**Hand-over after the visit: small-plot spraying quadcopter**

The customer sprays terraces, orchards and vegetable plots too small or steep for a tractor. One operator drives out alone, fills from a can and changes batteries at the field edge. They want a battery-powered agricultural spraying quadcopter.

- **Volume and price:** 400 a year, middle-priced.
- **Payload:** 6 litres (6 kg) of liquid.
- **Flight:** 10 minutes per battery while the tank empties. Their chargers are for 44.4 V lithium packs.
- **Thrust:** at least twice the loaded weight.
- **Mass:** at most 11 kg with battery and empty tank, since one person lifts it.
- **Size in flight:** within 1.45 m square.
- **Size in the van:** within 750 x 600 mm and 360 mm high. One person gets it there and back by hand, without tools. Nothing may rattle in flight.
- **Spraying:** at least 1.4 L/min at 3 bar, delivered below the rotors. They stock 110-01 flat-fan nozzles (0.4 L/min at 3 bar, G1/4 male thread, 6 mm push-in hose).
- **Tank:** clear filling opening of at least 60 mm. No more than 0.1 L left behind when it stands level.
- **Surroundings:** farm chemicals, 35 °C days, hosing down after work. Motors and their electronics to IPX6.
- **Repair:** the depot changes a motor with ordinary keys, without disturbing sealed electronics.

The maker builds light farm equipment in metal and plastic. They can pay for small moulds, but not for a large steel tool at this volume. Their deburring drum takes only small pieces, so anything body-sized needs another way.

The designer's answer:

**What has to be lifted**

I budget 9 kg for the machine with its battery. Adding up the pieces gives about 9.9 kg, so I size for 15.9 kg loaded, or 156 N. Each rotor then hovers at 39 N.

I settle on 548 mm propellers on a 1,050 mm wheelbase. Neighbouring shafts stand 742 mm apart, which leaves 194 mm between discs and a span of 742 + 548 = 1,290 mm. The discs total 0.94 m², so ideal hover power is 156 x √(165 / 2.4) = 1.3 kW. At 60% efficiency that is about 2.2 kW, or 49 A at 44.4 V (45 A at the budgeted 15 kg). It falls as the tank empties, and I budget a mean of 1,750 W. Ten minutes take 292 Wh from a 12-cell, 8 Ah pack of 355 Wh.

The motor is a direct-drive outrunner of 180 rpm/V with a 62 x 12 mm stator. It gives 0.053 N m/A, so 50 A makes about 2.6 N m. Hover needs about 1.1 N m against a continuous rating of 1.3. I estimate that each propeller lifts 37 N at 3,800 rpm. At 5,970 rpm that becomes 37 x (5,970 / 3,800)² = 91 N. I rate every arm for 102 N.

**Making it small without making it loose**

The arms have to fold. Folding them down fails: the motor is 239 mm beyond the joint and its mount reaches 47 mm further, but the joint is only 223 mm above the floor. So they fold level, toward the flanks. One arm of each flank turns 150° to a stop; the other lies outside it at 130°. The blades swing back along the arms. The folded machine is about 630 x 510 mm.

A plain locking pin would rattle. The lock is 44.5 mm from the fold pin, so 0.1 mm of clearance there becomes 0.5 mm at the motor. I use a sprung pin with a 10° cone. It snaps into its seat as the arm opens, and three turns of an M14 x 1 knob drive the cone down one wall of the seat. That pulls the two sockets onto lands above and below the tube, with an estimated 1,840 N from a weak hand. A fibre washer pressed by two disc springs keeps a folded arm where it is put.

At full rating the joint carries 102 N x 0.239 m = 24.4 N m. The lands sit about 15 mm from the axis, so they need 24.4 / 0.015 = 1,630 N to stay closed. An 18 mm knob turned with 0.5 N m would press them with 1,150 N, and the lower one would open at 17 N m, or 72 N of thrust. So the knob has a 32 mm grip, with hollows for wet fingers. I take 25 N on either side of it for a weak hand: 25 x 0.032 = 0.8 N m, which gives 1,150 x 0.8 / 0.5 = 1,840 N. The lower land then opens at 1,840 x 0.015 = 27.6 N m, or 115 N of thrust. The motor's torque turns every arm toward its fold and can take 2.64 / 0.022 = 120 N off the lands, which leaves 1,720 N, or 108 N of thrust. Beyond it, the fold pin and the lock take the extra tension.

The lock pin then takes 600 x 0.8 / 0.5 = 960 N along its axis and about 920 N across. That shears the 3 mm of engaged thread at 15 MPa, bends the pin at about 75 MPa and presses its 7 mm² shoulder on the knob at about 140 MPa, half of what the alloy stands. The pin's guide is pressed into its socket and holds an estimated 1.7 kN. A strong hand can reach that, so retaining compound backs the press fit.

The sockets are milled from 6061-T6, and one pair serves all four arms, turned over where needed. The inner arm is 30 x 27 mm aluminium tube. Where it leaves its saddle it sees 102 x 406 = 41,400 N mm on a section modulus of 912 mm³, or 45 MPa. The outer arm is bought carbon tube of the same size, which saves mass at the far end.

**A tank round a battery**

The pack is 126 x 72 x 140 mm. Stood on the upper plate, its top would be at 382 mm, over the van's limit. Laid flat it would fit, but it would take the deck that the electronics need and put its middle at 278 mm. I sink it through the frame into a pocket in the tank. Its case then ends at 264 mm, with its middle at 194 mm, close to the arms and the liquid. Two latches hold it, and its plug is the isolator.

The tank is rotation-moulded HDPE with a 2.4 mm wall, because no large steel tool is available. This asks for round corners and 2° of draft on the pockets. The floor falls 6 mm toward the rear, where a funnel holds the outlet. The filler has a 70 mm bore. The tank lies on six rubber pads on two crossbars between the skids; four M4 screws tie it to the lower plate. The cover is vacuum-formed ABS for the same tooling reason.

The frame is two laser-cut 6061-T6 plates, 3 and 2 mm thick, 35 mm apart, with extruded saddles gripping the arms between them. Carbon laminate would be lighter, but aluminium takes pressed-in nuts and standoffs directly. Both plates are too big for the drum, and hands and leads pass over their edges, so these are broken on the router. The skids are 12 mm tube, bent soft and then aged.

**Arms that carry the spray too**

A separate boom with nozzles under the rotor shafts would measure 742 mm between centres and about 770 mm over the nozzle caps, too wide for the van. So a nozzle hangs under each motor: four at 0.4 L/min make 1.6 L/min. A brushless diaphragm pump under the tank feeds a flow meter and a manifold.

Each arm carries two power leads, a signal lead and a 6 mm hose, all inside the tubes and through the hinge. Folding draws up to 66 mm of line out of loops between the plates, which hold at least 75 mm. The hose leaves through the underside of the motor mount's sleeve, short of the electronics, and runs outside to the nozzle, so no liquid passes through them.

The mount is two A380 die castings; 1,600 pairs a year carry the tools. The lower one holds the motor controller, potted in clear silicone, with its transistors joined to the finned floor by a gap pad. The motor plugs into the board through three pins. With six screws out, the upper casting lifts off with the motor, and the potting stays untouched.

The bell cap has twelve channels that fan air past the winding. Thrust runs from the cap to the shaft's head, then through a circlip, the lower 698 bearing, the spacer and the upper bearing's outer ring into the carrier's lip. Drive torque goes straight from cap to hub.

The blades are PA6-GF30, moulded round a brass bush. About 30 g centred 118 mm from the shaft, at 625 rad/s, pulls with 1.4 kN. The root has 75 mm² beside the bush, a mean of 19 MPa from this pull alone; lift adds bending. An 8 mm post held at both ends takes the pull, so the M4 screw inside it only sets friction.

At full thrust four drives draw 4 x 46 = 184 A. The plug is rated for 150 A continuously and 200 A for 10 s, so this is for seconds only. Each drive has its own 60 A fuse on the power board. Behind the pack's 200 A fuse alone, a fault in one arm could draw over three times the rating of its 60 A plug. A 50 A fuse would stand close to the 46 A, and one that blows in the air drops the machine.

**Putting it together**

Saddles and skids go on the lower plate first, then the tank with its pump from below, then the crossbars. The finished arms drop into their saddles, and their hoses are plugged into the manifold and looped. The upper plate, which carries the clips for the leads, closes the frame, with the power board on its tail where every plug is in reach once the cover is off. Electronics, cover and propellers follow. With the cover off, a skid comes away once its two crossbar clamps are open and four screws are out, which a key reaches through holes in the upper plate.

**Check against the brief**

- **6 L:** not shown. I estimate 6.15 L, and a thicker wall or more shrinkage can use up the spare 0.15 L. A moulded tank has to be filled and measured, and the mould enlarged if it falls short.
- **10 minutes at 44.4 V:** not shown. The budget takes 82% of the pack, and lithium polymer is usually emptied to about 80%, or 284 Wh. The mean has to stay under 1,700 W, or the pack must grow; to be flown.
- **Twice the weight in thrust:** 4 x 91 / 156 = 2.3, met by estimate; to be measured on a stand.
- **11 kg:** met by estimate at 9.9 kg, though 0.9 kg over my own budget; to be weighed.
- **1.45 m square:** met, 1.29 m.
- **Van space:** met, about 630 x 510 x 326 mm against 750 x 600 x 360 mm, folded by hand.
- **No rattle:** not shown. At the full rating of 102 N per rotor the lands need 1,630 N, and a weak hand leaves them an estimated 1,720 N, only about 5% more. The joint needs a load test, with the knob turned by a weak hand and by a strong one, and a wider grip if the lands open.
- **1.4 L/min at 3 bar:** 1.6 on rated figures, but the pump has nothing to spare above that; to be tested. The losses up to the nozzles have to be worked out, and the pump must give that much more than 3 bar.
- **60 mm filler:** met, 70 mm.
- **0.1 L left when level:** met by estimate, under 0.01 L. Nose down is the weak case: 0.1 to 0.3 L stays at 5° and up to 1 L at 10°. The level switch warns, and the rest is sprayed level or tail first.
- **35 °C, IPX6 and farm chemicals:** to be tested. I estimate 85 °C at the winding in loaded hover. The power board, flight controller and receiver aren't ready for hosing down: they lie unsealed under a cover with open arches, so the board needs a coating and the other two sealed cases.
- **Motor change:** met, with 2 and 2.5 mm hexagon keys; the motor unplugs and the potting stays closed.
- **Middle price:** not costed.

Two risks can't stay as they are. Four rotors cannot fly on three, so the flight controller must be set to keep the machine inside a fence along the plot's edge and under a ceiling 3 m above its highest plants, and not to arm without them. The model doesn't have these settings yet. Everyone must stay outside while it flies, at a distance to be worked out. There is no stop button, only disarming by radio, so that need is missed: the transmitter needs one that acts past the flight controller, under a guard since a slip in flight would drop the machine. It has to be worked out how its signal gets from the receiver to the four motor controllers, which listen only to the flight controller. On the ground, the flight controller is set to stop the rotors when the link is lost. The blades need a spin test for fatigue before release.

The model that follows doesn't have the stop button. It must be in, the fence and ceiling set, the electronics under the cover sealed against water, and the distance, the spin test and the joint's load test settled, before a machine goes to a customer.

design.py (build123d, millimetres) builds the pieces and their assembly, and ends with product, the parts list, where each made piece names the folder of its shop programs. Its other words: bodies: what moves as one, the first standing still; joins: how the copies of a body hold; joints: a tree, each at 0 in the pose drawn; stops: copies that meet at the end of a range; springs: their two ends; cables: drawn only; order: each copy with the way it comes from, and how far; show: about six seconds of the product at work; carries: the load of its use; yearly: how many are made in a year; spec: the ratings, loads, sizes and flows of such a product; drives: what moves each axis; tools: tool points with their payload; balances: it walks, flies, swims or balances. Part 1 of 4:

FILE: design.py
"""Four-rotor spraying drone with a 6 litre tank. The nose points to +y."""
import functools
import math

from build123d import *


# ================================================================ Sizes
WHEELBASE, ARM_Z, TUBE_D, TUBE_WALL = 1050, 223, 30, 1.5
MOTOR_AT, HINGE_AT = WHEELBASE / 2, 286  # along the arm, from the centre
# Each arm: name, heading, hinge turned over, propeller hand (1 is anticlockwise), hub angle, fold of its two blades, side of the nozzle valve
ARMS = [("front right", 45, True, 1, 131, (-8, -10), 1), ("front left", 135, False, -1, -6, (48, 44), -1),
        ("rear left", 225, True, 1, 97, (84, 94), 1), ("rear right", 315, False, -1, 91, (-88, -78), 1)]
M3_CLEAR, M4_CLEAR = 3.4, 4.5
PITCH = {2.5: 0.45, 3: 0.5, 4: 0.7}
G14, G14_PITCH, G14_DRILL = 13.16, 1.337, 11.8  # pipe thread G1/4

# Centre frame
SADDLE_AT, SADDLE_LONG, SADDLE_WIDE, SADDLE_HIGH, SADDLE_GAP = 85, 34, 44, 17.5, 0.5
SADDLE_BOLTS = [(x, y) for x in (6, 28) for y in (-18.5, 18.5)]
CLOCK_PIN_D, CLOCK_PIN_AT, BUSH_LIP = 3, 17, 1
LOWER_T, UPPER_T = 3, 2
FLOOR_Z, CEILING_Z = ARM_Z - SADDLE_HIGH, ARM_Z + SADDLE_HIGH
LOWER_Z, UPPER_Z = FLOOR_Z - LOWER_T, CEILING_Z + UPPER_T  # underside of the lower plate, top of the upper plate
LOWER_OUTLINE = [(22, -144), (30, -157), (64, -157), (100, -112), (100, 112), (36, 190)]
UPPER_OUTLINE = [(36, -136), (44, -157), (62, -157), (62, -103), (100, -100), (100, 104), (36, 190)]
PLATE_R, WINDOW_R = 6, 5
PLATE_BREAK = 0.3  # chamfer on both faces of both plates, round their outlines and their openings; the model leaves it out
LOWER_WINDOWS = [(0, 80, 64, 36), (0, 130, 64, 24), (0, -73, 56, 36)]  # x, y, length, width
KEY_HOLE = 8  # lets the key through to the screws of the legs and the front screws of the tank
NOSE_LEAD_AT, GROMMET_BEAD, LEAD_GROMMET = (0, 177), 0.8, (12, 8, 16)  # grommet: hole, bore, flange
CLINCH_HOLE = 5.4  # self-clinching nut M4
SPACERS = [(54, -149), (-54, -149), (30, 180), (-30, 180)]
WELL, WELL_Y, WELL_R, WELL_WALL, WELL_DRAFT = (132, 76), -3, 6, 2, 0.6
WELL_RIBS, WELL_RIB = (-22, 22), 1.4
BATTERY, BATTERY_R, BATTERY_PLAY, WELL_LEDGE = (126, 72, 140), 6, 0.3, 1
LATCH, LATCH_BITE, LATCH_ROOM, LATCH_PAD = (4, 18, 45), 2.2, 6, (50, 20)  # finger: thick, wide, long; its pad: distance from the middle, height over the pack
LATCH_EDGE = BATTERY[0] / 2 + 0.4  # of the tongues in the upper plate, which the latches catch under
HANDLE, HANDLE_Y, HANDLE_SUNK = (70, 22), 20, 6  # opening for the fingers
LEAD_X, LEAD_YS, LEAD_UP = -44, (-18, -26), 4  # where the leads leave the pack
PLUG_Y, PLUG, PLUG_GRIP, PLUG_PITCH, PLUG_HIGH = -56, (28, 13), 0.04, 14, 16  # two 7 mm bullets in a keyed housing
PLUG_FLANGE, PLUG_UNDER, PLUG_SCREWS = (46, 17, 3), 4, [(19, PLUG_Y), (-19, PLUG_Y)]

# Power board, on the upper plate under the tail of the shell
BOARD_T, BOARD_LIFT, BOARD_SCREW_HOLE, STANDOFF_D = 2, 4, 3.2, 5.4
SCREW_KEEP_OUT = 7.8  # no layer has copper within this circle round a screw
BOARD_Z, BOARD_REAR = UPPER_Z + BOARD_LIFT, -134
BOARD_OUTLINE = [(27, BOARD_REAR), (27, -147), (47, -147), (47, -76)]
BOARD_HOLES = [(30, -81), (-10, -81), (40, -125.5), (-40, -125.5)]
INLETS, INLET_HOLE = [(9, -96), (-9, -96)], 5  # the battery socket's leads come up to these pads
DRIVE_X, DRIVE_Y = (37, -37, -37, 37), (-112, -112, -139, -139)  # sockets for power, arm by arm
FUSES, FUSE = [(25, -111), (-25, -111), (-25, -126.5), (25, -126.5)], (11, 11, 6)  # one beside each of these sockets
AUX_X = {"pump": -12.6, "lamp": -2.8, "flow": 5.6, "level": 14}
LINK_AT, POST_WAY = (43.5, -90), 8  # socket for the flight controller; hole round the rear antenna's post
XT60, XT60_PIN, XT60_PITCH, PLUG_DEEP, XT60_GRIP = (15.6, 17, 8.2), 2.6, 7.2, 8, 12
XT60_LEGS, XT60_LEGS_AHEAD, XT60_SLOT = 13.5, 6, (1.7, 0.6)  # the two retaining legs of an XT60PW are soldered into slots

# Electronics on the upper plate
PAD_T = 3
CONTROLLER, CONTROLLER_AT, RECEIVER, RECEIVER_AT = (72, 48, 18), (0, 84), (40, 26, 12), (46, 128)
PORT, SIDE_PORTS, END_PORTS = (10, 3, 5), 14, 16  # keyed sockets: wide, deep, high; their pitch along the sides and the ends
ANTENNA, ANTENNAS = (46, 14), [(0, 152, 25), (0, -107, 15)]  # x, y, length of its post
AERIAL, AERIAL_FOOT, AERIAL_TAB = (6, 40), (9, 7), (24, 12)  # the two radio aerials stand on tabs beyond the plates, under the plastic shell
AERIALS = [(0, 208, -90), (88, -154, 141)]  # x, y, heading of its tab

# Spray circuit
MANIFOLD_BASE, MANIFOLD_SCREWS, MANIFOLD_HOLE = (30, 42, 3), [(10, 14), (-10, 14)], 14.4  # it is screwed on the lower plate, over the tunnel
PORT_D, PORT_PITCH, PORT_OUT, PORT_UP, INLET_D, INLET_DOWN = 12, 18, 18, 6.5, 14, 10
METER, METER_Z, SPIGOT_D, SPIGOT_DEEP = (21, 44), 119, 8, 10
PUMP_MOTOR, PUMP_HEAD, PUMP_SPLIT, PUMP_INLET = (38, 35), (47, 42, 42), -6, (33, -131, 116)
HOSE_D, SUCTION_D, POWER_D, SIGNAL_D, COAX_D, BATTERY_LEAD_D = 6, 10, 4.4, 3, 1.8, 6.5

# The lines of the arms lie straight in the tubes; a fold draws up to 66 of their length out of a loop between the plates, which holds 75 or more
HOSE_DROP, HARNESS_UP, HARNESS_D = 4.5, 3.1, 9  # from the tube's axis; the harness is the two power leads, one over the other, and the throttle lead beside them
CLIP_BAND, CLIP_REACH = (10, 1.2), 8  # P-clips hold the lines before their loops: band wide and thick, distance from the bundle to the screw
REAR_CLIP, FRONT_CLIP, HOSE_CLIP = (55, -109), (46, 160), (12, 108)  # of the right arms
LEAD_SEAL = (30.6, 4)  # the mount squeezes it on the leads, behind the end of the tube

# Hinge: x runs along the arm from the joint face, the pin is on +y
SOCKET_LONG, SOCKET_D, SOCKET_STOP, SOCKET_WAY, FLANGE = 47, 34, 9, 25, 13
LUG_LONG, LUG_WIDE, LUG_TOP, LUG_COVE, PINCH_Z, SLIT, SLIT_LONG = 12, 13, 25, 5.2, 21.2, 2.5, 26
PINCH_AT = (SOCKET_LONG - 3, SOCKET_LONG - LUG_LONG + 3)
RIVET_AT, RIVET_D, RIVET_HOLE, RIVET_TAIL = 27.5, 3.2, 3.3, 8.5
LINER_BORE, LINER_LONG, LINER_BEAD, LINER_WALL = 20.5, 33, 0.35, 1.7
LINER_OVAL, LINER_NECK = (11.8, RIVET_TAIL - 0.2), (12, 23.5)  # half axes where it passes between the rivets; from where to where it narrows
PIVOT_Y, PIVOT_D, KNUCKLE_R, KNUCKLE_HALF, KNUCKLE_PLAY, KNUCKLE_COVE, HINGE_COVE = 22, 5, 4.5, 8, 0.1, 4.1, 3.2
JOURNAL_D, PIVOT_PLAY, PIVOT_STEP, PIVOT_THREAD, PIVOT_END, DRIVER_SLOT, CENTRE_HOLE = 6.5, 0.03, 16, 17.5, 24.5, (1, 1.2), 1.2
FRICTION_T, STEEL_WASHER_T, DISC, DISC_SQUEEZE = 0.5, 0.8, (8, 4.2, 0.4, 0.2), 0.15  # two nested discs press the knuckle on a fibre washer with 420 N: 0.8 N m holds a folded arm
STOW_SKEW = (18, 8)  # folded, the blades lie this far off the line of the first and of the second arm of a flank
FOLD, SECOND_FOLD, HEEL, HEEL_SLOPE = 150, 130, 5, 10  # folded, a flat heel this far from the pin lies on the floor of the slot
LOCK_X, PAD_OUT, PAD_HALF, PAD_RAMP, TONGUE_IN, TONGUE_OUT, TONGUE_END = -7, 22.5, 6, 2, 23, 38, -16
JOINT_LAND, JOINT_RELIEF = 6, 0.3  # the sockets butt on two lands, over and under the tube, midway between the pivot and the lock
# Lock, by distance from the tube's axis. The sprung pin rides up a ramp and snaps into its seat; the knob then screws the pin's cone down one wall of the seat,
# which draws the sockets together: 0.8 N m on the knob gives 960 N at the pin and 1840 N on the lands. The spare travel takes up 0.25 of error or wear
NOSE_D, NOSE_TAPER, SEAT_D, SEAT_DEEP, TAKE_UP, LOCK_PLAY, LOCK_TRAVEL = 7, 10, 7.5, 5.5, 1.5, 0.1, 6.5  # the play allows for the guide's bore, which closes as it is pressed in
GUIDE_D, GUIDE_BORE, GUIDE_NECK, GUIDE_FLOOR, GUIDE_END, STEM_HOLE = 12, 9, 12.5, 43.5, 45, 6.1
LOCK_SPRING = (0.7, 8.7, 5, 21, 14)  # wire, outside, coils, free and fitted length
KNOB_D, KNOB_LONG, KNOB_WEB, KNOB_SPIGOT, KNOB_WASHER_T = 18, 10, 3, 5, 0.5
KNOB_GRIP, KNOB_HOLLOWS = (32, 6), 8  # the grip at its outer end: across and high; hollows round it for wet fingers
KNOB_THREAD, KNOB_PITCH, KNOB_TAPPED, GUIDE_THREAD = 14, 1, 5.4, 4.5  # M14 x 1; its length in the knob and on the guide
DOWEL_PRESS = 0.02

# Motor mount: x runs outward from the motor's axis, z from the tube's axis
CUP_R, MOUNT_WALL, MOUNT_DRAFT, DECK_EDGE_R, BELLY_CHAMFER, BROW_SLOPE = 37, 2.5, 2.5, 3, 1, 28
DECK_Z, BELLY_Z, FIN_Z = 12, 11.5, 15
LAMP_NOSE, MOUNT_NECK = [(26, 23), (47, 16.5)], [(-20, 30.5), (-52, 16)]
SLEEVE_END, SLEEVE_FRONT, TUBE_STOP, SLEEVE_R, RIB_R, COLLAR = -88, -37.5, -46, 17.4, 19, 3
SLEEVE_RIBS, RIB_T = [-82.9 + 4.2 * k for k in range(10)], 2
SPINE_R, SPINE_HALF, PIP_X, PIP_Z = 19.3, (11, 6), -68, 19.5  # the top of the sleeve is smooth: half width at its end and at the cup; the screw on it clocks the mount on its tube
EAR_SCREWS, EAR_HIGH, EAR_OUT, FLANGE_TO, BOSS_D = [(x, y) for x in (-82, -70) for y in (-21, 21)], 7, 23, -35, 7.5
CLAMP_GAP, CLAMP_FROM = 0.5, TUBE_STOP - 1  # along the tube the halves stand apart, so that the ear screws squeeze it
CUP_SCREWS = [(32, 13), (32, -13)]
FINS, FIN_T, FIN_ROOT_R = [4.3 * k for k in range(-6, 7)], 1.7, 0.6
CIRCLIP_WAY, POD_WEEP = 16, (-31, 3, 0.8)
HOSE_SLOT, TUBE_SLOT = (-64, 20, 7.5), (-68, 17, 7)  # the hose leaves under the sleeve: x, length, width
LENS = (24, 8.5, 3)
ESC_D, ESC_Z, ESC_T, ESC_NOTCH = 65, 3.4, 1.6, 4.6  # motor controller, in the bottom casting with its transistors toward the fins
ESC_HOLES, ESC_SUPPLY, ESC_SIGNAL = [(15, 23.5), (15, -23.5), (-8, 26.8)], [(-26.5, 7), (-26.5, -7)], (-27, 0)
FET_X, FET_ROW, HEAT_PAD, PLINTH_Z = 17, 12, (7, 36, 1.5), 7  # the pad joins all six transistors to a plinth on the finned floor
PHASES, PHASE_HOLE, PHASE_PAD_HOLE, SUPPLY_PAD_HOLE = [(24.6, FET_ROW * k) for k in (-1, 0, 1)], 6.6, 2.4, 2.8
PHASE_PIN, PHASE_SOCKET, PHASE_SHROUD, PHASE_DEEP = 3.5, (4.4, 8), (6.4, 5), 5.5  # the stator plugs into the board: pin, socket across and long, shroud and its bore
LINK_CAPS, LINK_CAP, LINK_CAP_FOOT = [(x, y) for x in (-14.5, -1) for y in (-17.1, -5.7, 5.7, 17.1)], 10, (10.4, 10.4, 2)  # capacitors on the back of the board: places, can, foot

# Motor 6212, z from the deck
BELL_D, BELL_HIGH, BAND_TOP, BAND_WALL, BAND_GAP = 69, 28, 21, 1.5, 2
STATOR_D, STACK, SLOTS, POLES, STACK_Z, AIR_GAP = 62, 12, 24, 28, 7, 0.4
CARRIER_D, CARRIER_FLANGE, CARRIER_TOP, CARRIER_LIP, CARRIER_SCREW_R = 25, 36, 22.2, 16, 14
SHAFT_D, BEARING_D, BEARING_W, BEARING_TOP = 8, 19, 6, 21  # bearing 698
BEARING_SEAT = BEARING_D - 0.015  # N7
SHAFT_HEAD, SHAFT_PRESS, SHAFT_END, GROOVE_D, GROOVE_W = (11, 2), 0.03, -2.2, 7.6, 0.9  # groove for DIN 471 8 x 0.8
CAP_SPIGOT, CAP_ROOF, CAP_HUB, CAP_BOSS, CAP_CHAMFER = 19.2, 26, (12, 23), 5.5, 2
# The cap is a fan: it draws 2 L/s in under the band and through the winding, and throws it out of slots over the band
VANES, VANE_WAY, VANE_FROM, VANE_Z, VENT_HIGH = 12, 10, 22, 22.5, 2.5

# Propeller
BLADE_AT, BLADE_SWING, ROOT_R, ROOT_T, BLADE_BUSH = 24, 110, 11, 7, 10
BLADE_POST, POST_PLAY, POST_GAP = 8, 0.05, 0.4  # the post, held in hub and plate, carries the blade's pull; the screw in it only sets the friction
HUB_T, HUB_PLATE_T, WASHER_T, LARGE_WASHER_T, HUB_SCREW_R, HUB_COVE = 4, 2.5, 0.8, 1, 8.4, 4.2
HUB_R = BLADE_AT * math.sin(math.radians(BLADE_SWING)) - ROOT_R  # the blade's root stops on this boss
HUB_TOP, BLADE_Z = HUB_T + ROOT_T + 2 * WASHER_T, HUB_T + WASHER_T + ROOT_T / 2
POST_TOP, BLADE_NOSE = HUB_TOP + HUB_PLATE_T - POST_GAP, 0.5
ROOT_RIM, ROOT_CORE = 2.2, 2.8  # the root is cored from below
# Blade stations from the pivot: x, leading edge y and z, trailing edge y and z, thickness, land at the edges, camber
BLADE = [(13, ROOT_R, 0, -ROOT_R, 0, ROOT_T, ROOT_T, 0), (24, 13.5, 1, -15, -1.5, 4.4, 3.2, 0.2), (36, 17, 4, -23, -5, 4.3, 1.4, 0.8), (52, 19.5, 6.5, -27, -12, 4.2, 1, 1.3),
         (78, 19.5, 6, -25.5, -11, 3.8, 1, 1.3), (110, 18, 4.5, -22, -8, 3.4, 1, 1.1), (145, 15.5, 3.5, -18.5, -5, 3, 1, 0.9), (180, 13, 2.5, -15.5, -3, 2.6, 1, 0.8),
         (215, 10.5, 2, -12.5, -1.5, 2.2, 1, 0.6), (240, 8.4, 1.7, -10, -0.7, 1.85, 1, 0.45), (250, 6.5, 4.5, -9, 2.7, 1.7, 1, 0.4)]

# Nozzle, z from the mount's fins
STEM_LONG, STEM_D, STEM_BORE, STEM_FLANGE, STEM_STEP, STEM_SCREW_R = 45, 19, 14, (42, 3), (22, 30), 16.5
STEM_WINDOW, BACK_NUT = (-20, 11), (18, 4)  # way in for the hose: z, diameter; the nut that holds the fan across the track: flats, height
CLIP_Z, VALVE_Z, NOZZLE_CAP_Z, NOZZLE_TIP_Z = -36, -62, -75, -105

# Landing gear
SKID_D, SKID_WALL, SKID_X, SKID_HALF, SKID_R, SKID_LEAN, LEG_SLOPE = 12, 2, 183, 187, 40, 30, 47
LEG_END, LEG_SCREW_AT, LEG_MOUTH, LEG_BLOCK_AT = 34, 47, 61, 31  # along the leg, down from its plate
LEG_PLATE_T, LEG_PLATE_AT, LEG_PLATE_SCREW, LEG_PLATE_BAR, LEG_PLATE_SPINE = 5, 102, 27, 14, (6.5, 53, 28)  # its two screws stand beside the saddle
LEG_PLATE_Z = LOWER_Z - LEG_PLATE_T
LEG_BLOCK, LEG_BLOCK_R, LEG_NECK, LEG_FOOT, LEG_FOOT_SCREWS = 25, 4, 15, (-4, 29), (9, 24)
REAR_BAR_Z, FRONT_BAR_Z = 116, 98
TANK_REST, REAR_RESTS, FRONT_RESTS = (24, 90, 3.5), (-76, 76), (-57, -19, 19, 57)  # rubber pads on the crossbars, on which the tank lies: length, wrap, thickness
TEE_D, TEE_LONG, TEE_BRANCH, TEE_SCREWS, TEE_BAR_END, TEE_GAP, TEE_SEAT = 17, 38, 31, (11.5, 24), 16, 0.3, 7.9

# Shell
SHELL_WALL, SHELL_RIM, SHELL_DRAFT, SHELL_BASE = 1.8, 194, 3, 180
# Ribs of the skin, each in a plane that leans forward from y at SHELL_BASE:
# y, lean, half width at the rim, distance to the side crease, half width of the spine, distance to its foot, and to its crown
SHELL_RIBS = [
    (-190, 0, 109, 51, 46, 73, 77), (-145, 0, 109, 63, 46, 84, 89), (-100, 0, 108, 74, 46, 95, 102),
    (-55, 0, 107, 82, 46, 103, 115), (-12, 1, 107, 87, 46, 110, 130), (24, 4, 107, 88, 46, 115, 143),
    (52, 11, 107, 88, 46, 118, 150), (72, 22, 108, 86, 45, 119, 148), (84, 36, 110, 85, 43, 122, 146),
    (90, 53, 112, 80, 40, 126, 148), (93, 71, 113, 71, 37, 125, 146), (95, 88, 113, 69, 35, 125, 141)]
CREASE_R, FLANK_CROWN = 6, 3
SCOOP = [(-104, 291), (-90, 283), (-76, 276), (-62, 273), (-40, 273), (0, 277), (36, 284), (60, 292), (77, 303), (88, 317), (95, 335)]  # y, z of the hollow round the bay
TAIL = [(0, -177), (50, -174), (85, -167), (120, -153)]  # x, y of the tail wall at the rim
TAIL_R, NOTCH_R, NOTCH_EDGE_R, BAY_EDGE_R = 3.5, 53, 6, 3
NECK_Y = -206
FIN_X, FIN_TIP_R, FIN_FLANK, FIN_BLEND, FIN_RIDGE = 58, 4, 15, 2.5, [(-190, 286), (-80, 272)]
BAY_HALF, BAY_FRONT, BAY_REAR, BAY_BULGE, BAY_R = 69, 38, -44, (28, -70), 9
GASKET, GASKET_FREE = 3, 4.5  # squeezed by a third
BAY_FLOOR = UPPER_Z + GASKET + SHELL_WALL
BAY_LEDGE = 3
BAY_SCREWS, BAY_SCREW_UP, BAY_BLOCK = (31, -31), 9, (8, 6, 12)  # two screws in the front wall hold the bay down on its gasket
BAY_BLOCK_Y = BAY_FRONT + SHELL_WALL + 0.4 + BAY_BLOCK[1] / 2
BAY_BLOCKS = [(x, BAY_BLOCK_Y) for x in BAY_SCREWS]
ARCHES = [(81, 138), (-136, -81)]
ARCH_TOP, ARCH_R, ARCH_INSIDE = 240, 16, 98
LIP_WIDE, LIP_PROUD, LIP_FLARE, LIP_X = 3, 2, 35, 110  # the raised lip round each arch
POSTS = [(89, 89, 25), (-89, 89, 25), (89, -89, 15), (-89, -89, 15)]  # x, y, length
DIMPLE_D, DIMPLE_DRAFT, DIMPLE_EDGE_R = 7.5, 10, 2.4

# Tank
TANK_WALL, TANK_R, HOLLOW_R, MOUTH_R, WING_BLEND, SPOUT_BLEND = 2.4, 10, 8, 6, 4, 6
TANK_TOP, TANK_BOTTOM, TANK_NOSE = 192.5, 81, 230
TANK_SIDE = [(-174, TANK_TOP), (-174, 137), (-96, TANK_BOTTOM), (115, 87), (TANK_NOSE, 123), (TANK_NOSE, TANK_TOP)]  # y, z of the middle body; its floor falls toward the sump
TANK_FRONT = [(100, 60), (100, 116), (44, 213)]  # x, z: its shoulders lean with the legs
TANK_PLAN = [(120, -200), (120, 128), (30, 240)]  # x, y: the nose tapers
WING_TOP, WING_BOTTOM = 190, 89
WING_SIDE = [(-53, WING_TOP), (-106, 141), (-106, WING_BOTTOM), (119, WING_BOTTOM), (119, 129), (53, WING_TOP)]  # y, z of the flanks between the legs
WING_FRONT = [(127, 70), (127, 122), (105, 210)]  # x, z
NECK_R, NECK_SEAT, NECK_MOUTH, NECK_LIP_R = 45, 242, 37, 4
NECK_TOP, NECK_PITCH, NECK_BORE, NECK_LEAD = 258, 4, (35, 38), 2.5  # thread M90 x 4 on a welded ring
SPOUT, SPOUT_STEP = [(100, 55, 10), (231, NECK_R + 1.2, 0)], 2  # z, radius, shift toward the nose; height of the step under the cap
SPOUT_FLOOR = [(-160, 131), (-251, 162)]  # y, z
CORE_DRAFT = 2
POCKET, POCKET_FLOOR, DRAIN_D = (130, 76), 120, 20  # takes the foot of the battery and drains through the tank
BATTERY_Z, BATTERY_PAD = POCKET_FLOOR + 4, (10, 60, 6)
RECESS, RECESS_Y, RECESS_ROOF = (117, 80), -100, 150  # takes the pump and the flow meter
TUNNEL_AT, TUNNEL_D = (0, -118), 30  # way for the pressure hose and the leads, and a baffle
TANK_NUTS, NUT_HOLE, NUT_HEAD = [(32, 152), (-32, 152), (-38, -150), (38, -150)], 6, (9, 1)  # rivet nuts M4
NUT_THREAD = (-4.2, -12.8)
PUMP_Y, PUMP_Z, PUMP_NUTS = -84, 126, (-45, 45)
OUTLET, OUTLET_HOLE, OUTLET_FLANGE, OUTLET_DROP, OUTLET_TURN = (79, -80), 17, 23, 10, 238
SUMP_Z, SUMP_R, SUMP_SLOPE, SUMP_BLEND = 75, 14, 15, 3  # the funnel over the outlet is the lowest point of the tank
RADAR_Z, RADAR, RADAR_SCREWS, RADAR_SEAT = 148, (46, 24), (-14, 14), 12  # the pod on the nose
LEVEL_AT, PLUG_HOLE = (79, -48), 10  # beside the sump
STRAINER, STRAINER_COLLAR, STRAINER_SEAT = (9.6, 7), (11.6, 4), 11  # across and height over the sump's floor; the elbow clamps its collar against a shoulder this deep in the boss
GROMMET_BORE, GROMMET_LIP, PLUG_STEM = 6.8, 1.5, 7.2
FILLER_CAP_R, FILLER_CAP_Z, FILLER_CAP_T, FILLER_RIBS, SEAL_T, SEAL_SQUEEZE = 48, 240, 2.8, 16, 3, 1
CAP_MOUTH, VENT_BOSS, VENT_SEAT, VENT_PLUG, VENT_HOLE = (91, 3), (11, 1.5, 3), 7, 7.3, 2  # the plain mouth passes over the spout's shoulder; the breather sits in a boss in the cap (across, long, depth of its seat), above any liquid

UP, DOWN, CUT = (Align.CENTER, Align.CENTER, Align.MIN), (Align.CENTER, Align.CENTER, Align.MAX), Mode.SUBTRACT
sin = lambda degrees: math.sin(math.radians(degrees))
cos = lambda degrees: math.cos(math.radians(degrees))
tan = lambda degrees: math.tan(math.radians(degrees))
both = lambda half: half + [(-p[0], *p[1:]) for p in half[::-1]]  # an outline from its right half
square = lambda r: [(r * cos(a), r * sin(a)) for a in (45, 135, 225, 315)]  # four holes on a circle
turned = lambda x, y, degrees: (x * cos(degrees) - y * sin(degrees), x * sin(degrees) + y * cos(degrees))


def revolved(points):
    """A turned solid from its half section, as radius and height."""
    with BuildPart() as solid:
        with BuildSketch(Plane.XZ):
            Polygon(*points, align=None)
        revolve(axis=Axis.Z)
    return solid.part


def drafted(outline, z0, z1, draft):
    """outline(inset) from z0 to z1, drawn in toward z1 by the draft."""
    with BuildPart() as solid:
        loft([Plane.XY.offset(z0) * outline(0), Plane.XY.offset(z1) * outline(abs(z1 - z0) * tan(draft))], ruled=True)
    return solid.part


def near(shapes, *spots):
    return [min(shapes, key=lambda s: (s.center() - Vector(spot)).length) for spot in spots]


# ================================================================ Shell
def moved_in(points, inset):
    """A run of points, moved to its left by inset."""
    ways = [(points[min(k + 1, len(points) - 1)] - points[max(k - 1, 0)]).normalized() for k in range(len(points))]
    return [p + Vector(-w.Y, w.X) * inset for p, w in zip(points, ways)]


def shell_rib(y, lean, half, crease, spine, foot, crown, inset):
    """One rib of the skin: side wall, rounded crease, crowned flank and spine."""
    side = lambda h: half - (h * cos(lean) + SHELL_BASE - SHELL_RIM) * tan(SHELL_DRAFT)
    start, corner, root = Vector(side(0), 0), Vector(side(crease), crease), Vector(spine, foot)
    flank = root - corner
    lift = Vector(flank.Y, -flank.X).normalized() * FLANK_CROWN
    on_flank = lambda f: corner + flank * f + lift * (4 * f * (1 - f))
    before, after = corner + (start - corner).normalized() * CREASE_R, on_flank(CREASE_R / flank.length)
    rise = crown - foot
    guide = [after, on_flank(0.35), on_flank(0.6), on_flank(0.85), Vector(spine * 0.92, foot + rise * 0.2 + 0.8), Vector(spine * 0.7, foot + rise * 0.58 + 0.6), Vector(spine * 0.38, foot + rise * 0.88), Vector(0, crown)]
    leave = (on_flank(0.12) - on_flank(0.08)).normalized()
    roof = Edge.make_spline(guide, [leave, Vector(-1, 0)])
    inward = lambda p, way: p + Vector(-way.Y, way.X) * inset
    up = (corner - start).normalized()
    top = [inward(roof @ (k / 14), roof % (k / 14)) for k in range(15)]
    flip = lambda p: Vector(-p.X, p.Y)
    a, b, c = inward(start, up), inward(before, up), top[0]
    knee = inward(corner, up) + up * (-inset * tan(up.get_angle(leave) / 2))
    edges = [Edge.make_line(a, b), Edge.make_bezier(b, knee, c),
             Edge.make_spline(top + [flip(p) for p in top[-2::-1]], parameters=list(range(29))),
             Edge.make_bezier(flip(c), flip(knee), flip(b)), Edge.make_line(flip(b), flip(a)), Edge.make_line(flip(a), a)]
    return Plane((0, y, SHELL_BASE), x_dir=(1, 0, 0), z_dir=(0, -cos(lean), sin(lean))) * Wire(edges)


def bay_outline(grow):
    with BuildSketch() as outline:
        Polygon(*both([(BAY_BULGE[0], BAY_BULGE[1]), (BAY_HALF, BAY_REAR), (BAY_HALF, BAY_FRONT)]), align=None)
        fillet(outline.vertices(), BAY_R)
        if grow:
            offset(amount=grow)
    return outline.sketch


def tail_outline(inset):
    """All that lies behind the tail wall, with the notch for the filler."""
    half = [Vector(*p) for p in TAIL]
    wall = moved_in([Vector(-p.X, p.Y) for p in half[:0:-1]] + half, inset)
    with BuildSketch() as outline:
        with BuildLine():
            Spline(*wall)
            Polyline(wall[-1], (wall[-1].X, -280), (wall[0].X, -280), wall[0])
        make_face()
        with Locations((0, NECK_Y)):
            Circle(NOTCH_R + inset)
    return outline.sketch


def shell_fin(inset):
    (y0, z0), (y1, z1) = FIN_RIDGE
    apex, foot = z0 + FIN_TIP_R * (1 / sin(FIN_FLANK) - 1) - inset / sin(FIN_FLANK), ARCH_TOP - 10
    with BuildPart() as fin:
        with BuildSketch(Plane.XZ.offset(-y0)) as end:
            Polygon((0, apex), (-(apex - foot) * tan(FIN_FLANK), foot), ((apex - foot) * tan(FIN_FLANK), foot), align=None)
            fillet(end.vertices().sort_by(Axis.Y)[-1], FIN_TIP_R - inset)
        extrude(amount=y1 - y0, dir=Vector(0, y1 - y0, z1 - z0).normalized())
    return fin.part


def arch_outlines(grow=0, draft=0):
    top, foot = ARCH_TOP + grow, SHELL_BASE - 10
    spread = grow + (top - foot) * tan(draft)
    with BuildSketch() as arches:
        for y0, y1 in ARCHES:
            Polygon((y0 - spread, foot), (y1 + spread, foot), (y1 + grow, top), (y0 - grow, top), align=None)
        fillet(arches.vertices().group_by(Axis.Y)[-1], ARCH_R + grow)
    return arches.sketch


def shell_skin(inset):
    return Solid.make_loft([shell_rib(*rib, inset) for rib in SHELL_RIBS])


def arch_pads(inset):
    """Raised panels on the side walls. The arches are cut from them, and their rims stay as lips."""
    grow = LIP_WIDE + (LIP_X - ARCH_INSIDE) * tan(LIP_FLARE) - inset / cos(LIP_FLARE)
    with BuildPart() as pads:
        for foot in (Plane.YZ.offset(ARCH_INSIDE) * arch_outlines(grow, SHELL_DRAFT)).faces():
            extrude(foot, amount=LIP_X + 8 - ARCH_INSIDE, taper=LIP_FLARE)
        mirror(about=Plane.YZ)
        add(shell_skin(inset - LIP_PROUD), mode=Mode.INTERSECT)
    return pads.part


@functools.cache
def shell_body(inset):
    """The shell as a solid: its outside at inset 0, and the room under it at inset SHELL_WALL."""
    lean = lambda z, z0: (z - z0) * tan(SHELL_DRAFT)
    upright = lambda e: e.center().Y < -150 and e.bounding_box().size.Z > 30
    with BuildPart() as body:
        add(shell_skin(inset))
        add(arch_pads(inset))
        split(bisect_by=Plane.XY.offset(SHELL_RIM - 3 * bool(inset)))
        # Tail fins, blended into the skin
        for x in (FIN_X, -FIN_X):
            with Locations((x, 0)):
                add(shell_fin(inset))
            fillet([e for e in body.edges(Select.NEW) if e.center().Y > FIN_RIDGE[0][0] + 5], FIN_BLEND + inset)
        # Scoop behind the peak
        with BuildSketch(Plane.YZ):
            with BuildLine():
                curve = Edge.make_spline([Vector(*p) for p in SCOOP])
                floor = moved_in([curve @ (k / 24) for k in range(25)], -inset)
                Spline(*floor)
                Polyline(floor[-1], (floor[-1].X, 340), (floor[0].X, 340), floor[0])
            make_face()
        extrude(amount=120, both=True, mode=CUT)
        # Battery bay
        loft([Plane.XY.offset(z) * bay_outline(inset + lean(z, BAY_FLOOR)) for z in (BAY_FLOOR - inset, 320)], ruled=True, mode=CUT)
        fillet([e for e in body.edges(Select.LAST) if e.bounding_box().min.Z > BAY_FLOOR + 10 and abs(e.center().X) < BAY_HALF + 6 and e.bounding_box().size.Z < 15], BAY_EDGE_R - inset)
        # Tail wall with the notch for the filler
        loft([Plane.XY.offset(z) * tail_outline(inset + lean(z, SHELL_RIM)) for z in (SHELL_BASE - 5, 300)], ruled=True, mode=CUT)
        fillet([e for e in body.edges() if upright(e) and abs(e.center().X) < NOTCH_R], NOTCH_EDGE_R - inset)
        fillet([e for e in body.edges() if e.bounding_box().max.Y < -145 and e.bounding_box().min.Z > SHELL_RIM + 6 or upright(e) and abs(e.center().X) > 90], TAIL_R - inset)
        # Dimples for the screws
        for x, y, post in POSTS:
            r = DIMPLE_D / 2 + inset * 0.85
            with Locations((x, y, UPPER_Z + post + SHELL_WALL - inset)):
                Cone(r, r + 16 * tan(DIMPLE_DRAFT), 16, align=UP, mode=CUT)
            fillet(body.edges(Select.NEW), DIMPLE_EDGE_R - inset)
    return body.part


def make_shell():
    with BuildPart() as shell:
        add(shell_body(0))
        add(shell_body(SHELL_WALL), mode=CUT)
        for x in (ARCH_INSIDE, -ARCH_INSIDE - 30):
            extrude(Plane.YZ.offset(x) * arch_outlines(), amount=30, mode=CUT)
        extrude(Plane.XY.offset(BAY_FLOOR - 4) * bay_outline(-BAY_LEDGE), amount=6, mode=CUT)
        with Locations(*[(x, y, UPPER_Z + post) for x, y, post in POSTS]):
            Cylinder(M3_CLEAR / 2, 8, mode=CUT)
        with Locations(*[Plane((x, BAY_FRONT, UPPER_Z + BAY_SCREW_UP), z_dir=(0, 1, 0)) for x in BAY_SCREWS]):
            Cylinder(M3_CLEAR / 2, 8, mode=CUT)
    return shell.part


def make_bay_gasket():
    with BuildPart() as gasket:
        with BuildSketch():
            add(bay_outline(SHELL_WALL))
            add(bay_outline(-BAY_LEDGE), mode=CUT)
        extrude(amount=GASKET_FREE)
    return gasket.part


# ================================================================ Tank
def rounded_block(profiles, inset):
    """What the profiles have in common, each drawn right through, with all edges rounded."""
    with BuildPart() as block:
        for k, (plane, points) in enumerate(profiles):
            with BuildSketch(plane):
                Polygon(*points, align=None)
                offset(amount=-TANK_R, kind=Kind.INTERSECTION)
            extrude(amount=300, both=True, mode=Mode.INTERSECT if k else Mode.ADD)
        offset(amount=TANK_R - inset)
    return block.part


def spout(inset):
    (y0, z0), (y1, z1) = SPOUT_FLOOR
    with BuildPart() as neck:
        step = SPOUT[-1][0] + SPOUT_STEP
        for z, r, shift in [*SPOUT, (step, NECK_R, 0)]:
            with BuildSketch(Plane((0, NECK_Y + shift, z), x_dir=(0, 1, 0), z_dir=(0, 0, 1))):
                Circle(r - inset)
        loft(ruled=True)
        with Locations(Location((0, NECK_Y, step), 90)):
            Cylinder(NECK_R - inset, NECK_SEAT - inset - step, align=UP)
        split(bisect_by=Plane((0, y0, z0), z_dir=(0, z1 - z0, y0 - y1)).offset(inset))
        fillet(neck.faces().sort_by(Axis.Z)[0].edges(), HOLLOW_R - inset)
        fillet(neck.faces().sort_by(Axis.Z)[-1].edges(), NECK_LIP_R - inset)
    return neck.part


def hollow(size, y, z, way, inset):
    """A drafted pocket with round corners that opens from its floor at z, up or down."""
    with BuildPart() as pocket:
        for depth in (-inset, 100):
            grow = inset + depth * tan(CORE_DRAFT)
            with BuildSketch(Plane((0, y, z + way * depth))):
                Rectangle(size[0] + 2 * grow, size[1] + 2 * grow)
        loft(ruled=True)
        fillet(pocket.edges(), (HOLLOW_R if way < 0 else BATTERY_R) + inset)
    return pocket.part


def sump(inset):
    high = 12
    with BuildPart() as funnel:
        with Locations(Location((*OUTLET, SUMP_Z + inset), 90)):
            r = SUMP_R - inset * tan(45 - SUMP_SLOPE / 2)
            Cone(r, r + high * tan(SUMP_SLOPE), high, align=UP)
        fillet(funnel.edges().sort_by(Axis.Z)[0], SUMP_BLEND - inset)
    return funnel.part


def floor_hole(x, y):
    """Mouth and way in, square to the sloping floor."""
    (y0, z0), (y1, z1) = TANK_SIDE[2:4]
    return (x, y, z0 + (z1 - z0) * (y - y0) / (y1 - y0)), tuple(Vector(0, z0 - z1, y1 - y0).normalized())


TANK_WAYS = [(TUNNEL_AT, TUNNEL_D, TANK_TOP), ((0, WELL_Y), DRAIN_D, POCKET_FLOOR)]  # place, diameter at the top, top


@functools.cache
def tank_body(inset):
    """The tank as a solid: its outside at inset 0, and its contents at inset TANK_WALL."""
    with BuildPart() as body:
        add(rounded_block([(Plane.YZ, TANK_SIDE), (Plane.XZ, both(TANK_FRONT)), (Plane.XY, both(TANK_PLAN))], inset))
        add(rounded_block([(Plane.YZ, WING_SIDE), (Plane.XZ, both(WING_FRONT))], inset))
        fillet(body.edges(Select.NEW), WING_BLEND + inset)
        add(spout(inset))
        fillet(body.edges(Select.NEW), SPOUT_BLEND + inset)
        for pocket in (hollow(POCKET, WELL_Y, POCKET_FLOOR, 1, inset), hollow(RECESS, RECESS_Y, RECESS_ROOF, -1, inset)):
            add(pocket, mode=CUT)
            fillet(body.edges(Select.NEW), MOUTH_R - inset)
        for at, d, top in TANK_WAYS:
            with Locations((*at, top + 5)):
                Cone(d / 2 + inset + 55 * tan(CORE_DRAFT), d / 2 + inset - 5 * tan(CORE_DRAFT), 60, align=DOWN, mode=CUT)
            fillet(body.edges(Select.NEW), 5 - inset)
        add(sump(inset))
        fillet(body.edges(Select.NEW), SUMP_BLEND + inset)
    return body.part


def tank_holes():
    """Mouth, way in and diameter of each drilled hole."""
    return [*[((x, y, TANK_TOP), (0, 0, -1), NUT_HOLE) for x, y in TANK_NUTS], *[((x, PUMP_Y, RECESS_ROOF), (0, 0, 1), NUT_HOLE) for x in PUMP_NUTS],
            *[((x, TANK_NOSE, RADAR_Z), (0, -1, 0), NUT_HOLE) for x in RADAR_SCREWS], ((*OUTLET, SUMP_Z), (0, 0, 1), OUTLET_HOLE), (*floor_hole(*LEVEL_AT), PLUG_HOLE)]


def make_tank():
    with BuildPart() as tank:
        add(tank_body(0))
        add(tank_body(TANK_WALL), mode=CUT)
        with Locations((0, NECK_Y, NECK_SEAT)):
            Cylinder(NECK_MOUTH, 10, mode=CUT)
        for at, way, d in tank_holes():
            with Locations(Plane(at, z_dir=way)):
                Cylinder(d / 2, 8, mode=CUT)
    return tank.part


NECK_HIGH = NECK_TOP - NECK_SEAT
NECK_OUTSIDE = [(NECK_R - NECK_LEAD, NECK_HIGH), (NECK_R, NECK_HIGH - NECK_LEAD), (NECK_R, 0), (NECK_MOUTH - 0.05, 0), (NECK_MOUTH - 0.05, 0.5 - TANK_WALL), (NECK_MOUTH - 0.55, -TANK_WALL)]
NECK_INSIDE = [(NECK_BORE[1], NECK_HIGH), (NECK_BORE[1], 6), (NECK_BORE[0], 2), (NECK_BORE[0], -TANK_WALL)]


def make_filler_neck():
    """Spin-welded into the tank's mouth."""
    return revolved(NECK_OUTSIDE + NECK_INSIDE[::-1])


FILLER_CAP_IN, SEAL_R = NECK_TOP + SEAL_T - SEAL_SQUEEZE - FILLER_CAP_Z, NECK_R + 0.1


def filler_cap_outside():
    top = FILLER_CAP_IN + FILLER_CAP_T
    with BuildPart() as cap:
        Cone(FILLER_CAP_R, FILLER_CAP_R - top * tan(1), top, align=UP)
        fillet(cap.edges().sort_by(Axis.Z)[-1], 2)
        with PolarLocations(FILLER_CAP_R - 0.6, FILLER_RIBS):
            Cone(2.1, 1.4, top - 2.2, align=UP)  # grip ribs
    return cap.part


def filler_cap_room(bore, draft):
    """The hollow of the cap, with the seat of the breather and its hole."""
    (mouth, deep), (boss, long, sunk), seat, roof = CAP_MOUTH, VENT_BOSS, VENT_SEAT / 2, FILLER_CAP_IN
    return revolved([(0, 0), (mouth / 2 + 0.05, 0), (mouth / 2, deep), (bore / 2, deep), (bore / 2 - roof * tan(draft), roof), (boss / 2 + 0.2, roof), (boss / 2, roof - long), (seat + 0.4, roof - long),
                     (seat, roof - long + 0.4), (seat, roof - long + sunk), (VENT_HOLE / 2, roof - long + sunk), (VENT_HOLE / 2, roof + FILLER_CAP_T), (0, roof + FILLER_CAP_T)])


def make_filler_cap():
    with BuildPart() as cap:
        add(filler_cap_outside())
        add(filler_cap_room(2 * NECK_R, 0), mode=CUT)  # M90 x 4
    return cap.part


def make_cap_seal():
    """Closed-cell EPDM sponge: 2 N m on the cap squeezes it by a third."""
    with BuildPart() as seal:
        with BuildSketch():
            Circle(SEAL_R)
            Circle(NECK_MOUTH, mode=CUT)
        extrude(amount=SEAL_T)
    return seal.part


OUTLET_BOSS = [(OUTLET_FLANGE / 2 - 1, -OUTLET_DROP), (OUTLET_FLANGE / 2, 1 - OUTLET_DROP), (OUTLET_FLANGE / 2, 0), (OUTLET_HOLE / 2 - 0.05, 0), (OUTLET_HOLE / 2 - 0.05, TANK_WALL - 0.5), (OUTLET_HOLE / 2 - 0.55, TANK_WALL)]


OUTLET_TAPPED, OUTLET_WAY, OUTLET_SHOULDER = 9, 10, STRAINER_SEAT - OUTLET_DROP


def make_outlet_boss():
    """Spin-welded into the sump, flush with its floor; tapped G1/4."""
    tapped = OUTLET_TAPPED - OUTLET_DROP
    return revolved([(G14 / 2, -OUTLET_DROP), *OUTLET_BOSS, (OUTLET_WAY / 2, TANK_WALL), (OUTLET_WAY / 2, OUTLET_SHOULDER), (G14_DRILL / 2, OUTLET_SHOULDER), (G14_DRILL / 2, tapped), (G14 / 2, tapped)])


# ================================================================ Centre frame
def leg_point(z):
    """The middle of the front right leg at height z."""
    rise = (z - SKID_D / 2) / cos(SKID_LEAN)
    return Vector(SKID_X - rise * sin(SKID_LEAN), SKID_HALF + SKID_R * sin(LEG_SLOPE) - (rise - SKID_R * (1 + cos(LEG_SLOPE))) / tan(LEG_SLOPE), z)


LEG_TOP = leg_point(LEG_PLATE_Z)
LEG_WAY = (leg_point(0) - LEG_TOP).normalized()
LEG_DROP, LEG_HEADING = math.degrees(math.asin(-LEG_WAY.Z)), math.degrees(math.atan2(LEG_WAY.Y, LEG_WAY.X))
CORNERS = [(1, 1), (-1, 1), (-1, -1), (1, -1)]
ARM_BOLTS = [turned(SADDLE_AT + x, y, arm[1]) for arm in ARMS for x, y in SADDLE_BOLTS]
FOOT_SCREWS = [(sx * (LEG_TOP.X + s * cos(LEG_HEADING)), sy * (LEG_TOP.Y + s * sin(LEG_HEADING))) for sx, sy in CORNERS for s in LEG_FOOT_SCREWS]
LEG_PLATE_SCREWS = [turned(LEG_PLATE_AT, side * LEG_PLATE_SCREW, arm[1]) for arm in ARMS for side in (1, -1)]
MANIFOLD_NUTS = [(TUNNEL_AT[0] + x, TUNNEL_AT[1] + y) for x, y in MANIFOLD_SCREWS]
LOWER_NUTS = MANIFOLD_NUTS + both([(HOSE_CLIP[0] + HOSE_D / 2 + CLIP_REACH, HOSE_CLIP[1])])
UPPER_NUTS = both([(x, y - HARNESS_D / 2 - CLIP_REACH) for x, y in (REAR_CLIP, FRONT_CLIP)])
LOWER_HOLES = {M3_CLEAR: ARM_BOLTS + SPACERS + [p[:2] for p in AERIALS], M4_CLEAR: TANK_NUTS + LEG_PLATE_SCREWS, KEY_HOLE: FOOT_SCREWS, LEAD_GROMMET[0]: [NOSE_LEAD_AT], MANIFOLD_HOLE: [TUNNEL_AT]}
UPPER_HOLES = {M3_CLEAR: ARM_BOLTS + SPACERS + PLUG_SCREWS + BAY_BLOCKS + [p[:2] for p in POSTS + ANTENNAS], KEY_HOLE: TANK_NUTS[:2] + LEG_PLATE_SCREWS, LEAD_GROMMET[0]: [NOSE_LEAD_AT, *INLETS]}


def well_outline(grow):
    with BuildSketch() as outline:
        with Locations((0, WELL_Y)):
            RectangleRounded(WELL[0] + 2 * grow, WELL[1] + 2 * grow, WELL_R + grow)
    return outline.sketch


def plate_outline(half, holes, well_grow, windows=(), tabs=()):
    with BuildSketch() as plate:
        Polygon(*both(half), align=None)
        fillet(plate.vertices(), PLATE_R)
        for x, y, heading in tabs:
            with Locations(Location((x, y), heading) * Pos(AERIAL_TAB[0] / 2, 0)):
                SlotCenterToCenter(*AERIAL_TAB)
        add(well_outline(well_grow), mode=CUT)
        for x, y, long, wide in windows:
            with Locations((x, y)):
                RectangleRounded(long, wide, WINDOW_R, mode=CUT)
        for d, spots in holes.items():
            with Locations(*spots):
                Circle(d / 2, mode=CUT)
    return plate.sketch


def lower_blank():
    with BuildPart() as plate:
        extrude(plate_outline(LOWER_OUTLINE, LOWER_HOLES, -WELL_LEDGE, LOWER_WINDOWS, AERIALS), amount=LOWER_T)
    return plate.part


def make_lower_plate():
    with BuildPart() as plate:
        add(lower_blank())
        with Locations(*LOWER_NUTS):
            Cylinder(CLINCH_HOLE / 2, LOWER_T, align=UP, mode=CUT)
    return plate.part


def upper_blank():
    with BuildPart() as plate:
        with BuildSketch() as outline:
            add(plate_outline(UPPER_OUTLINE, UPPER_HOLES, WELL_WALL + 0.1))
            with Locations((LATCH_EDGE + 5, WELL_Y), (-LATCH_EDGE - 5, WELL_Y)):
                RectangleRounded(10, LATCH[1], 1)  # tongues for the battery's latches
            fillet([v for v in outline.vertices() if abs(abs(v.X) - WELL[0] / 2 - WELL_WALL - 0.1) < 0.01 and abs(v.Y - WELL_Y) < LATCH[1]], 1)
            with Locations((0, PLUG_Y)):
                RectangleRounded(PLUG[0] + 0.4, PLUG[1] + 0.4, 1.5, mode=CUT)
        extrude(amount=UPPER_T)
    return plate.part


def make_upper_plate():
    with BuildPart() as plate:
        add(upper_blank())
        with Locations(*BOARD_HOLES):
            Cylinder(STANDOFF_D / 2, UPPER_T, align=UP, mode=CUT)
        with Locations(*UPPER_NUTS):
            Cylinder(CLINCH_HOLE / 2, UPPER_T, align=UP, mode=CUT)
    return plate.part


def well_rib(inset, deep=3.4):
    with BuildSketch() as rib:
        Rectangle(WELL_RIB + 0.5 - 2 * inset, deep - 2 * inset)
    return rib.sketch


def make_battery_well():
    """Stands on the lower plate; its outer ribs bear under the upper plate, its inner ribs guide the battery on all four sides."""
    high = UPPER_Z - FLOOR_Z
    lean = high * tan(WELL_DRAFT)
    with BuildPart() as well:
        add(drafted(lambda inset: well_outline(WELL_WALL + lean - inset), 0, high, WELL_DRAFT))
        add(drafted(lambda inset: well_outline(lean - inset), 0, high, WELL_DRAFT), mode=CUT)
        for side in (1, -1):
            with Locations(*[Location((side * (WELL[0] / 2 + WELL_WALL + 1), WELL_Y + y), 90) for y in WELL_RIBS]):
                add(drafted(well_rib, 0, CEILING_Z - FLOOR_Z, 0.5))
            with Locations(*[(2 * x, WELL_Y + side * WELL[1] / 2) for x in WELL_RIBS]):
                add(drafted(well_rib, high, 0, 0.5))
            with Locations(*[Location((side * (BATTERY[0] / 2 + BATTERY_PLAY + 2), WELL_Y + y * 0.7), 90) for y in WELL_RIBS]):
                add(drafted(lambda inset: well_rib(inset, 4), high, 0, 0.5))
        with Locations((0, WELL_Y, high)):
            Box(2 * WELL[0], LATCH[1] + 2.4, UPPER_T + 0.2, align=DOWN, mode=CUT)  # notches for the plate's tongues
    return well.part


def saddle_section():
    with BuildSketch() as section:
        with Locations((0, SADDLE_GAP / 2)):
            Rectangle(SADDLE_WIDE, SADDLE_HIGH - SADDLE_GAP / 2, align=(Align.CENTER, Align.MIN))
        Circle(TUBE_D / 2, mode=CUT)
        fillet(section.vertices(), 0.6)
    return section.sketch

def saddle(hole):
    with BuildPart() as part:
        extrude(Plane.YZ * saddle_section(), amount=SADDLE_LONG)
        with Locations(*SADDLE_BOLTS):
            Cylinder(hole / 2, SADDLE_HIGH, align=UP, mode=CUT)
    return part.part


def make_upper_saddle():
    return saddle(M3_CLEAR)


def make_lower_saddle():
    """Tapped M3; fitted turned over."""
    with BuildPart() as part:
        add(saddle(3))
        with Locations((CLOCK_PIN_AT, 0)):
            Cylinder((CLOCK_PIN_D - DOWEL_PRESS) / 2, SADDLE_HIGH, align=UP, mode=CUT)
    return part.part


XT60_SLOTS = [[(x + math.copysign(XT60_LEGS_AHEAD, x), y + side * XT60_LEGS / 2) for side in (1, -1)] for x, y in zip(DRIVE_X, DRIVE_Y)]


def make_power_board():
    with BuildPart() as board:
        with BuildSketch() as outline:
            Polygon(*both(BOARD_OUTLINE), align=None)
            fillet(outline.vertices(), 2)
            with Locations(*BOARD_HOLES):
                Circle(BOARD_SCREW_HOLE / 2, mode=CUT)
            with Locations(*[(x, y + side * XT60_PITCH / 2) for x, y in zip(DRIVE_X, DRIVE_Y) for side in (1, -1)]):
                Circle(XT60_PIN / 2 + 0.1, mode=CUT)
            with Locations(*sum(XT60_SLOTS, [])):
                SlotOverall(*XT60_SLOT, mode=CUT)
            with Locations(*INLETS):
                Circle(INLET_HOLE / 2, mode=CUT)
            with Locations(ANTENNAS[1][:2]):
                Circle(POST_WAY / 2, mode=CUT)
        extrude(amount=BOARD_T)
    return board.part


# ================================================================ Landing gear
LEG_STRAIGHT = (LEG_PLATE_Z - SKID_D / 2 - SKID_R * (1 + cos(LEG_SLOPE)) * cos(SKID_LEAN)) / sin(LEG_DROP) - LEG_END
SKID_CORNER = Vector(SKID_HALF + SKID_R * sin(LEG_SLOPE), SKID_R * (1 + cos(LEG_SLOPE)))
SKID_END = SKID_CORNER + Vector(-cos(LEG_SLOPE), sin(LEG_SLOPE)) * LEG_STRAIGHT
SKID_PLACE = Pos(SKID_X, 0, SKID_D / 2) * Rot(0, -SKID_LEAN, 0) * Plane.YZ.location
LEG_TILT = Rot(0, LEG_DROP, 0)  # x runs down the leg
LEG_PLACES = [Pos(sx * LEG_TOP.X, sy * LEG_TOP.Y, LEG_PLATE_Z) * Rot(0, 0, math.degrees(math.atan2(sy * LEG_WAY.Y, sx * LEG_WAY.X))) * LEG_TILT for sx, sy in CORNERS]
LEG_SCREW = Pos(LEG_SCREW_AT, 0, 0) * Rot(90, 0, 0)
LEG_NECK_OUTLINE = [(LEG_BLOCK_AT, LEG_BLOCK / 2), *[turned(x, z, LEG_DROP) for x, z in ((LEG_FOOT[1], 0), (LEG_FOOT[0], 0), (LEG_FOOT[0], -5))], (LEG_BLOCK_AT, -LEG_BLOCK / 2)]
LEG_BORE, FOOT_THREAD = SKID_D + 0.1, 10.5


def skid_holes():
    return [Plane(SKID_PLACE.inverse() * LEG_PLACES[k] * LEG_SCREW) for k in (0, 3)]


def make_skid():
    """One tube, bent flat: the runner lies along x and the legs rise toward +y."""
    corner, end = SKID_CORNER, SKID_END
    with BuildPart() as skid:
        with BuildLine() as path:
            runner = Line((-SKID_HALF, 0), (SKID_HALF, 0))
            for side in (1, -1):
                TangentArc((side * SKID_HALF, 0), (side * corner.X, corner.Y), tangent=(side, 0))
                Line((side * corner.X, corner.Y), (side * end.X, end.Y))
        with BuildSketch(Plane(path.wire() @ 0, z_dir=path.wire() % 0)):
            Circle(SKID_D / 2)
            Circle(SKID_D / 2 - SKID_WALL, mode=CUT)
        sweep(path=path.wire())
        with Locations(*skid_holes()):
            Cylinder(M3_CLEAR / 2, 2 * SKID_D, mode=CUT)
    return skid.part


def leg_block():
    with BuildSketch(Plane.YZ.offset(LEG_BLOCK_AT)) as block:
        RectangleRounded(LEG_BLOCK, LEG_BLOCK, LEG_BLOCK_R)
    return block.sketch


def make_leg_socket():
    """The leg leaves along +x; the slanted foot lies under the leg plate."""
    with BuildPart() as socket:
        extrude(leg_block(), amount=LEG_MOUTH - LEG_BLOCK_AT)
        with BuildSketch(Plane.XZ):
            Polygon(*LEG_NECK_OUTLINE, align=None)
        extrude(amount=LEG_NECK / 2, both=True)
        with Locations(Plane.YZ):
            add(revolved([(0, LEG_END), (LEG_BORE / 2, LEG_END), (LEG_BORE / 2, LEG_MOUTH - 0.5), (LEG_BORE / 2 + 0.5, LEG_MOUTH), (0, LEG_MOUTH)]), mode=CUT)
        with Locations(*[LEG_TILT.inverse() * Pos(s, 0, 0) for s in LEG_FOOT_SCREWS]):
            Cylinder(2, FOOT_THREAD, align=DOWN, mode=CUT)
            Cylinder(1.65, FOOT_THREAD + 2.5, align=DOWN, mode=CUT)
        with Locations(LEG_SCREW):
            Cylinder(1.5, LEG_BLOCK, mode=CUT)
            Cylinder(M3_CLEAR / 2, LEG_BLOCK / 2, align=UP, mode=CUT)
    return socket.part


LEG_PLATE_TAPS = [(0, LEG_PLATE_SCREW), (0, -LEG_PLATE_SCREW)]


def leg_plate_blank():
    """x runs along the arm. The heads of the socket's screws stand in holes of the lower plate, and locate it."""
    shift, long, wide = LEG_PLATE_SPINE
    with BuildPart() as plate:
        with BuildSketch() as outline:
            SlotCenterToCenter(2 * LEG_PLATE_SCREW, LEG_PLATE_BAR, rotation=90)
            with Locations((shift, 0)):
                SlotOverall(long, wide)
            fillet([v for v in outline.vertices() if abs(abs(v.X) - LEG_PLATE_BAR / 2) < 0.01 and abs(v.Y) < wide / 2 + 0.01], 2.5)
            with Locations(*[Vector(*turned(x, y, -ARMS[0][1])) - Vector(LEG_PLATE_AT, 0) for x, y in FOOT_SCREWS[:2]]):
                Circle(M4_CLEAR / 2, mode=CUT)
        extrude(amount=LEG_PLATE_T)
    return plate.part


def make_leg_plate():
    with BuildPart() as plate:
        add(leg_plate_blank())
        with Locations(*LEG_PLATE_TAPS):
            Cylinder(2, LEG_PLATE_T, align=UP, mode=CUT)  # M4
    return plate.part


TEE_ANGLE = math.degrees(math.acos(LEG_WAY.X))
bar_half = lambda z: leg_point(z).X - TEE_BAR_END


def tee_plane(sx, sy):
    """x runs inward along the crossbar, and the leg rises at TEE_ANGLE toward +y."""
    at = leg_point(FRONT_BAR_Z if sy > 0 else REAR_BAR_Z)
    inward, up = Vector(-sx, 0, 0), Vector(-sx * LEG_WAY.X, -sy * LEG_WAY.Y, -LEG_WAY.Z)
    return Plane((sx * at.X, sy * at.Y, at.Z), x_dir=inward, z_dir=inward.cross(up))


TEE_ROLL = Rot(-math.degrees(math.atan2(-LEG_WAY.Z, LEG_WAY.Y)), 0, 0)  # the crossbar's holes lie square to the two legs


def crossbar(z):
    with BuildPart() as bar:
        with BuildSketch(Plane.YZ):
            Circle(SKID_D / 2)
            Circle(SKID_D / 2 - SKID_WALL, mode=CUT)
        extrude(amount=bar_half(z), both=True)
        with Locations(*[(side * (leg_point(z).X - TEE_SCREWS[1]), 0) for side in (1, -1)]):
            Cylinder(M3_CLEAR / 2, 2 * SKID_D, mode=CUT)
    return bar.part


def make_front_crossbar():
    return crossbar(FRONT_BAR_Z)


def make_rear_crossbar():
    return crossbar(REAR_BAR_Z)


def tee_axes(angle):
    return [Plane((0, 0, 0), x_dir=(0, 0, -1), z_dir=way) for way in ((cos(angle), sin(angle), 0), (1, 0, 0))]


def tee_bores(angle):
    leg, branch = tee_axes(angle)
    with BuildPart() as bores:
        with Locations(leg):
            Cylinder(SKID_D / 2, 4 * TEE_LONG)
        with Locations(branch):
            add(revolved([(0, 0), (SKID_D / 2 - 1, 0), (SKID_D / 2 - 0.7, TEE_BAR_END - 0.6), (SKID_D / 2, TEE_BAR_END - 0.2), (SKID_D / 2, 3 * TEE_BRANCH), (0, 3 * TEE_BRANCH)]))
    return bores.part


def tee_half(angle):
    (leg, branch), r, end = tee_axes(angle), TEE_D / 2, TEE_LONG / 2
    with BuildPart() as half:
        with Locations(leg):
            add(revolved([(0, -end), (SKID_D / 2 - 1, -end), (r, 0.8 - end), (r, end - 0.8), (SKID_D / 2 - 1, end), (0, end)]))
        with Locations(branch):
            add(revolved([(0, 0), (r - 0.2, 0), (r - 0.2, TEE_BRANCH - 0.3), (SKID_D / 2 - 1, TEE_BRANCH), (0, TEE_BRANCH)]))
        with Locations(*[(x, 0) for x in TEE_SCREWS]):
            Cone(4.7, 4.3, r, align=UP)
            add(revolved([(0, 0), (M3_CLEAR / 2, 0), (M3_CLEAR / 2 + 0.1, TEE_SEAT), (3.4, TEE_SEAT), (3.5, r + 1), (0, r + 1)]), mode=CUT)  # seat for the screw or its nut
        add(tee_bores(angle), mode=CUT)
        split(bisect_by=Plane.XY.offset(TEE_GAP / 2))
    return half.part


def make_tee_left():
    return tee_half(TEE_ANGLE)


def make_tee_right():
    return tee_half(-TEE_ANGLE)


# ================================================================ Arms and hinges
INNER_AT = SADDLE_AT + BUSH_LIP
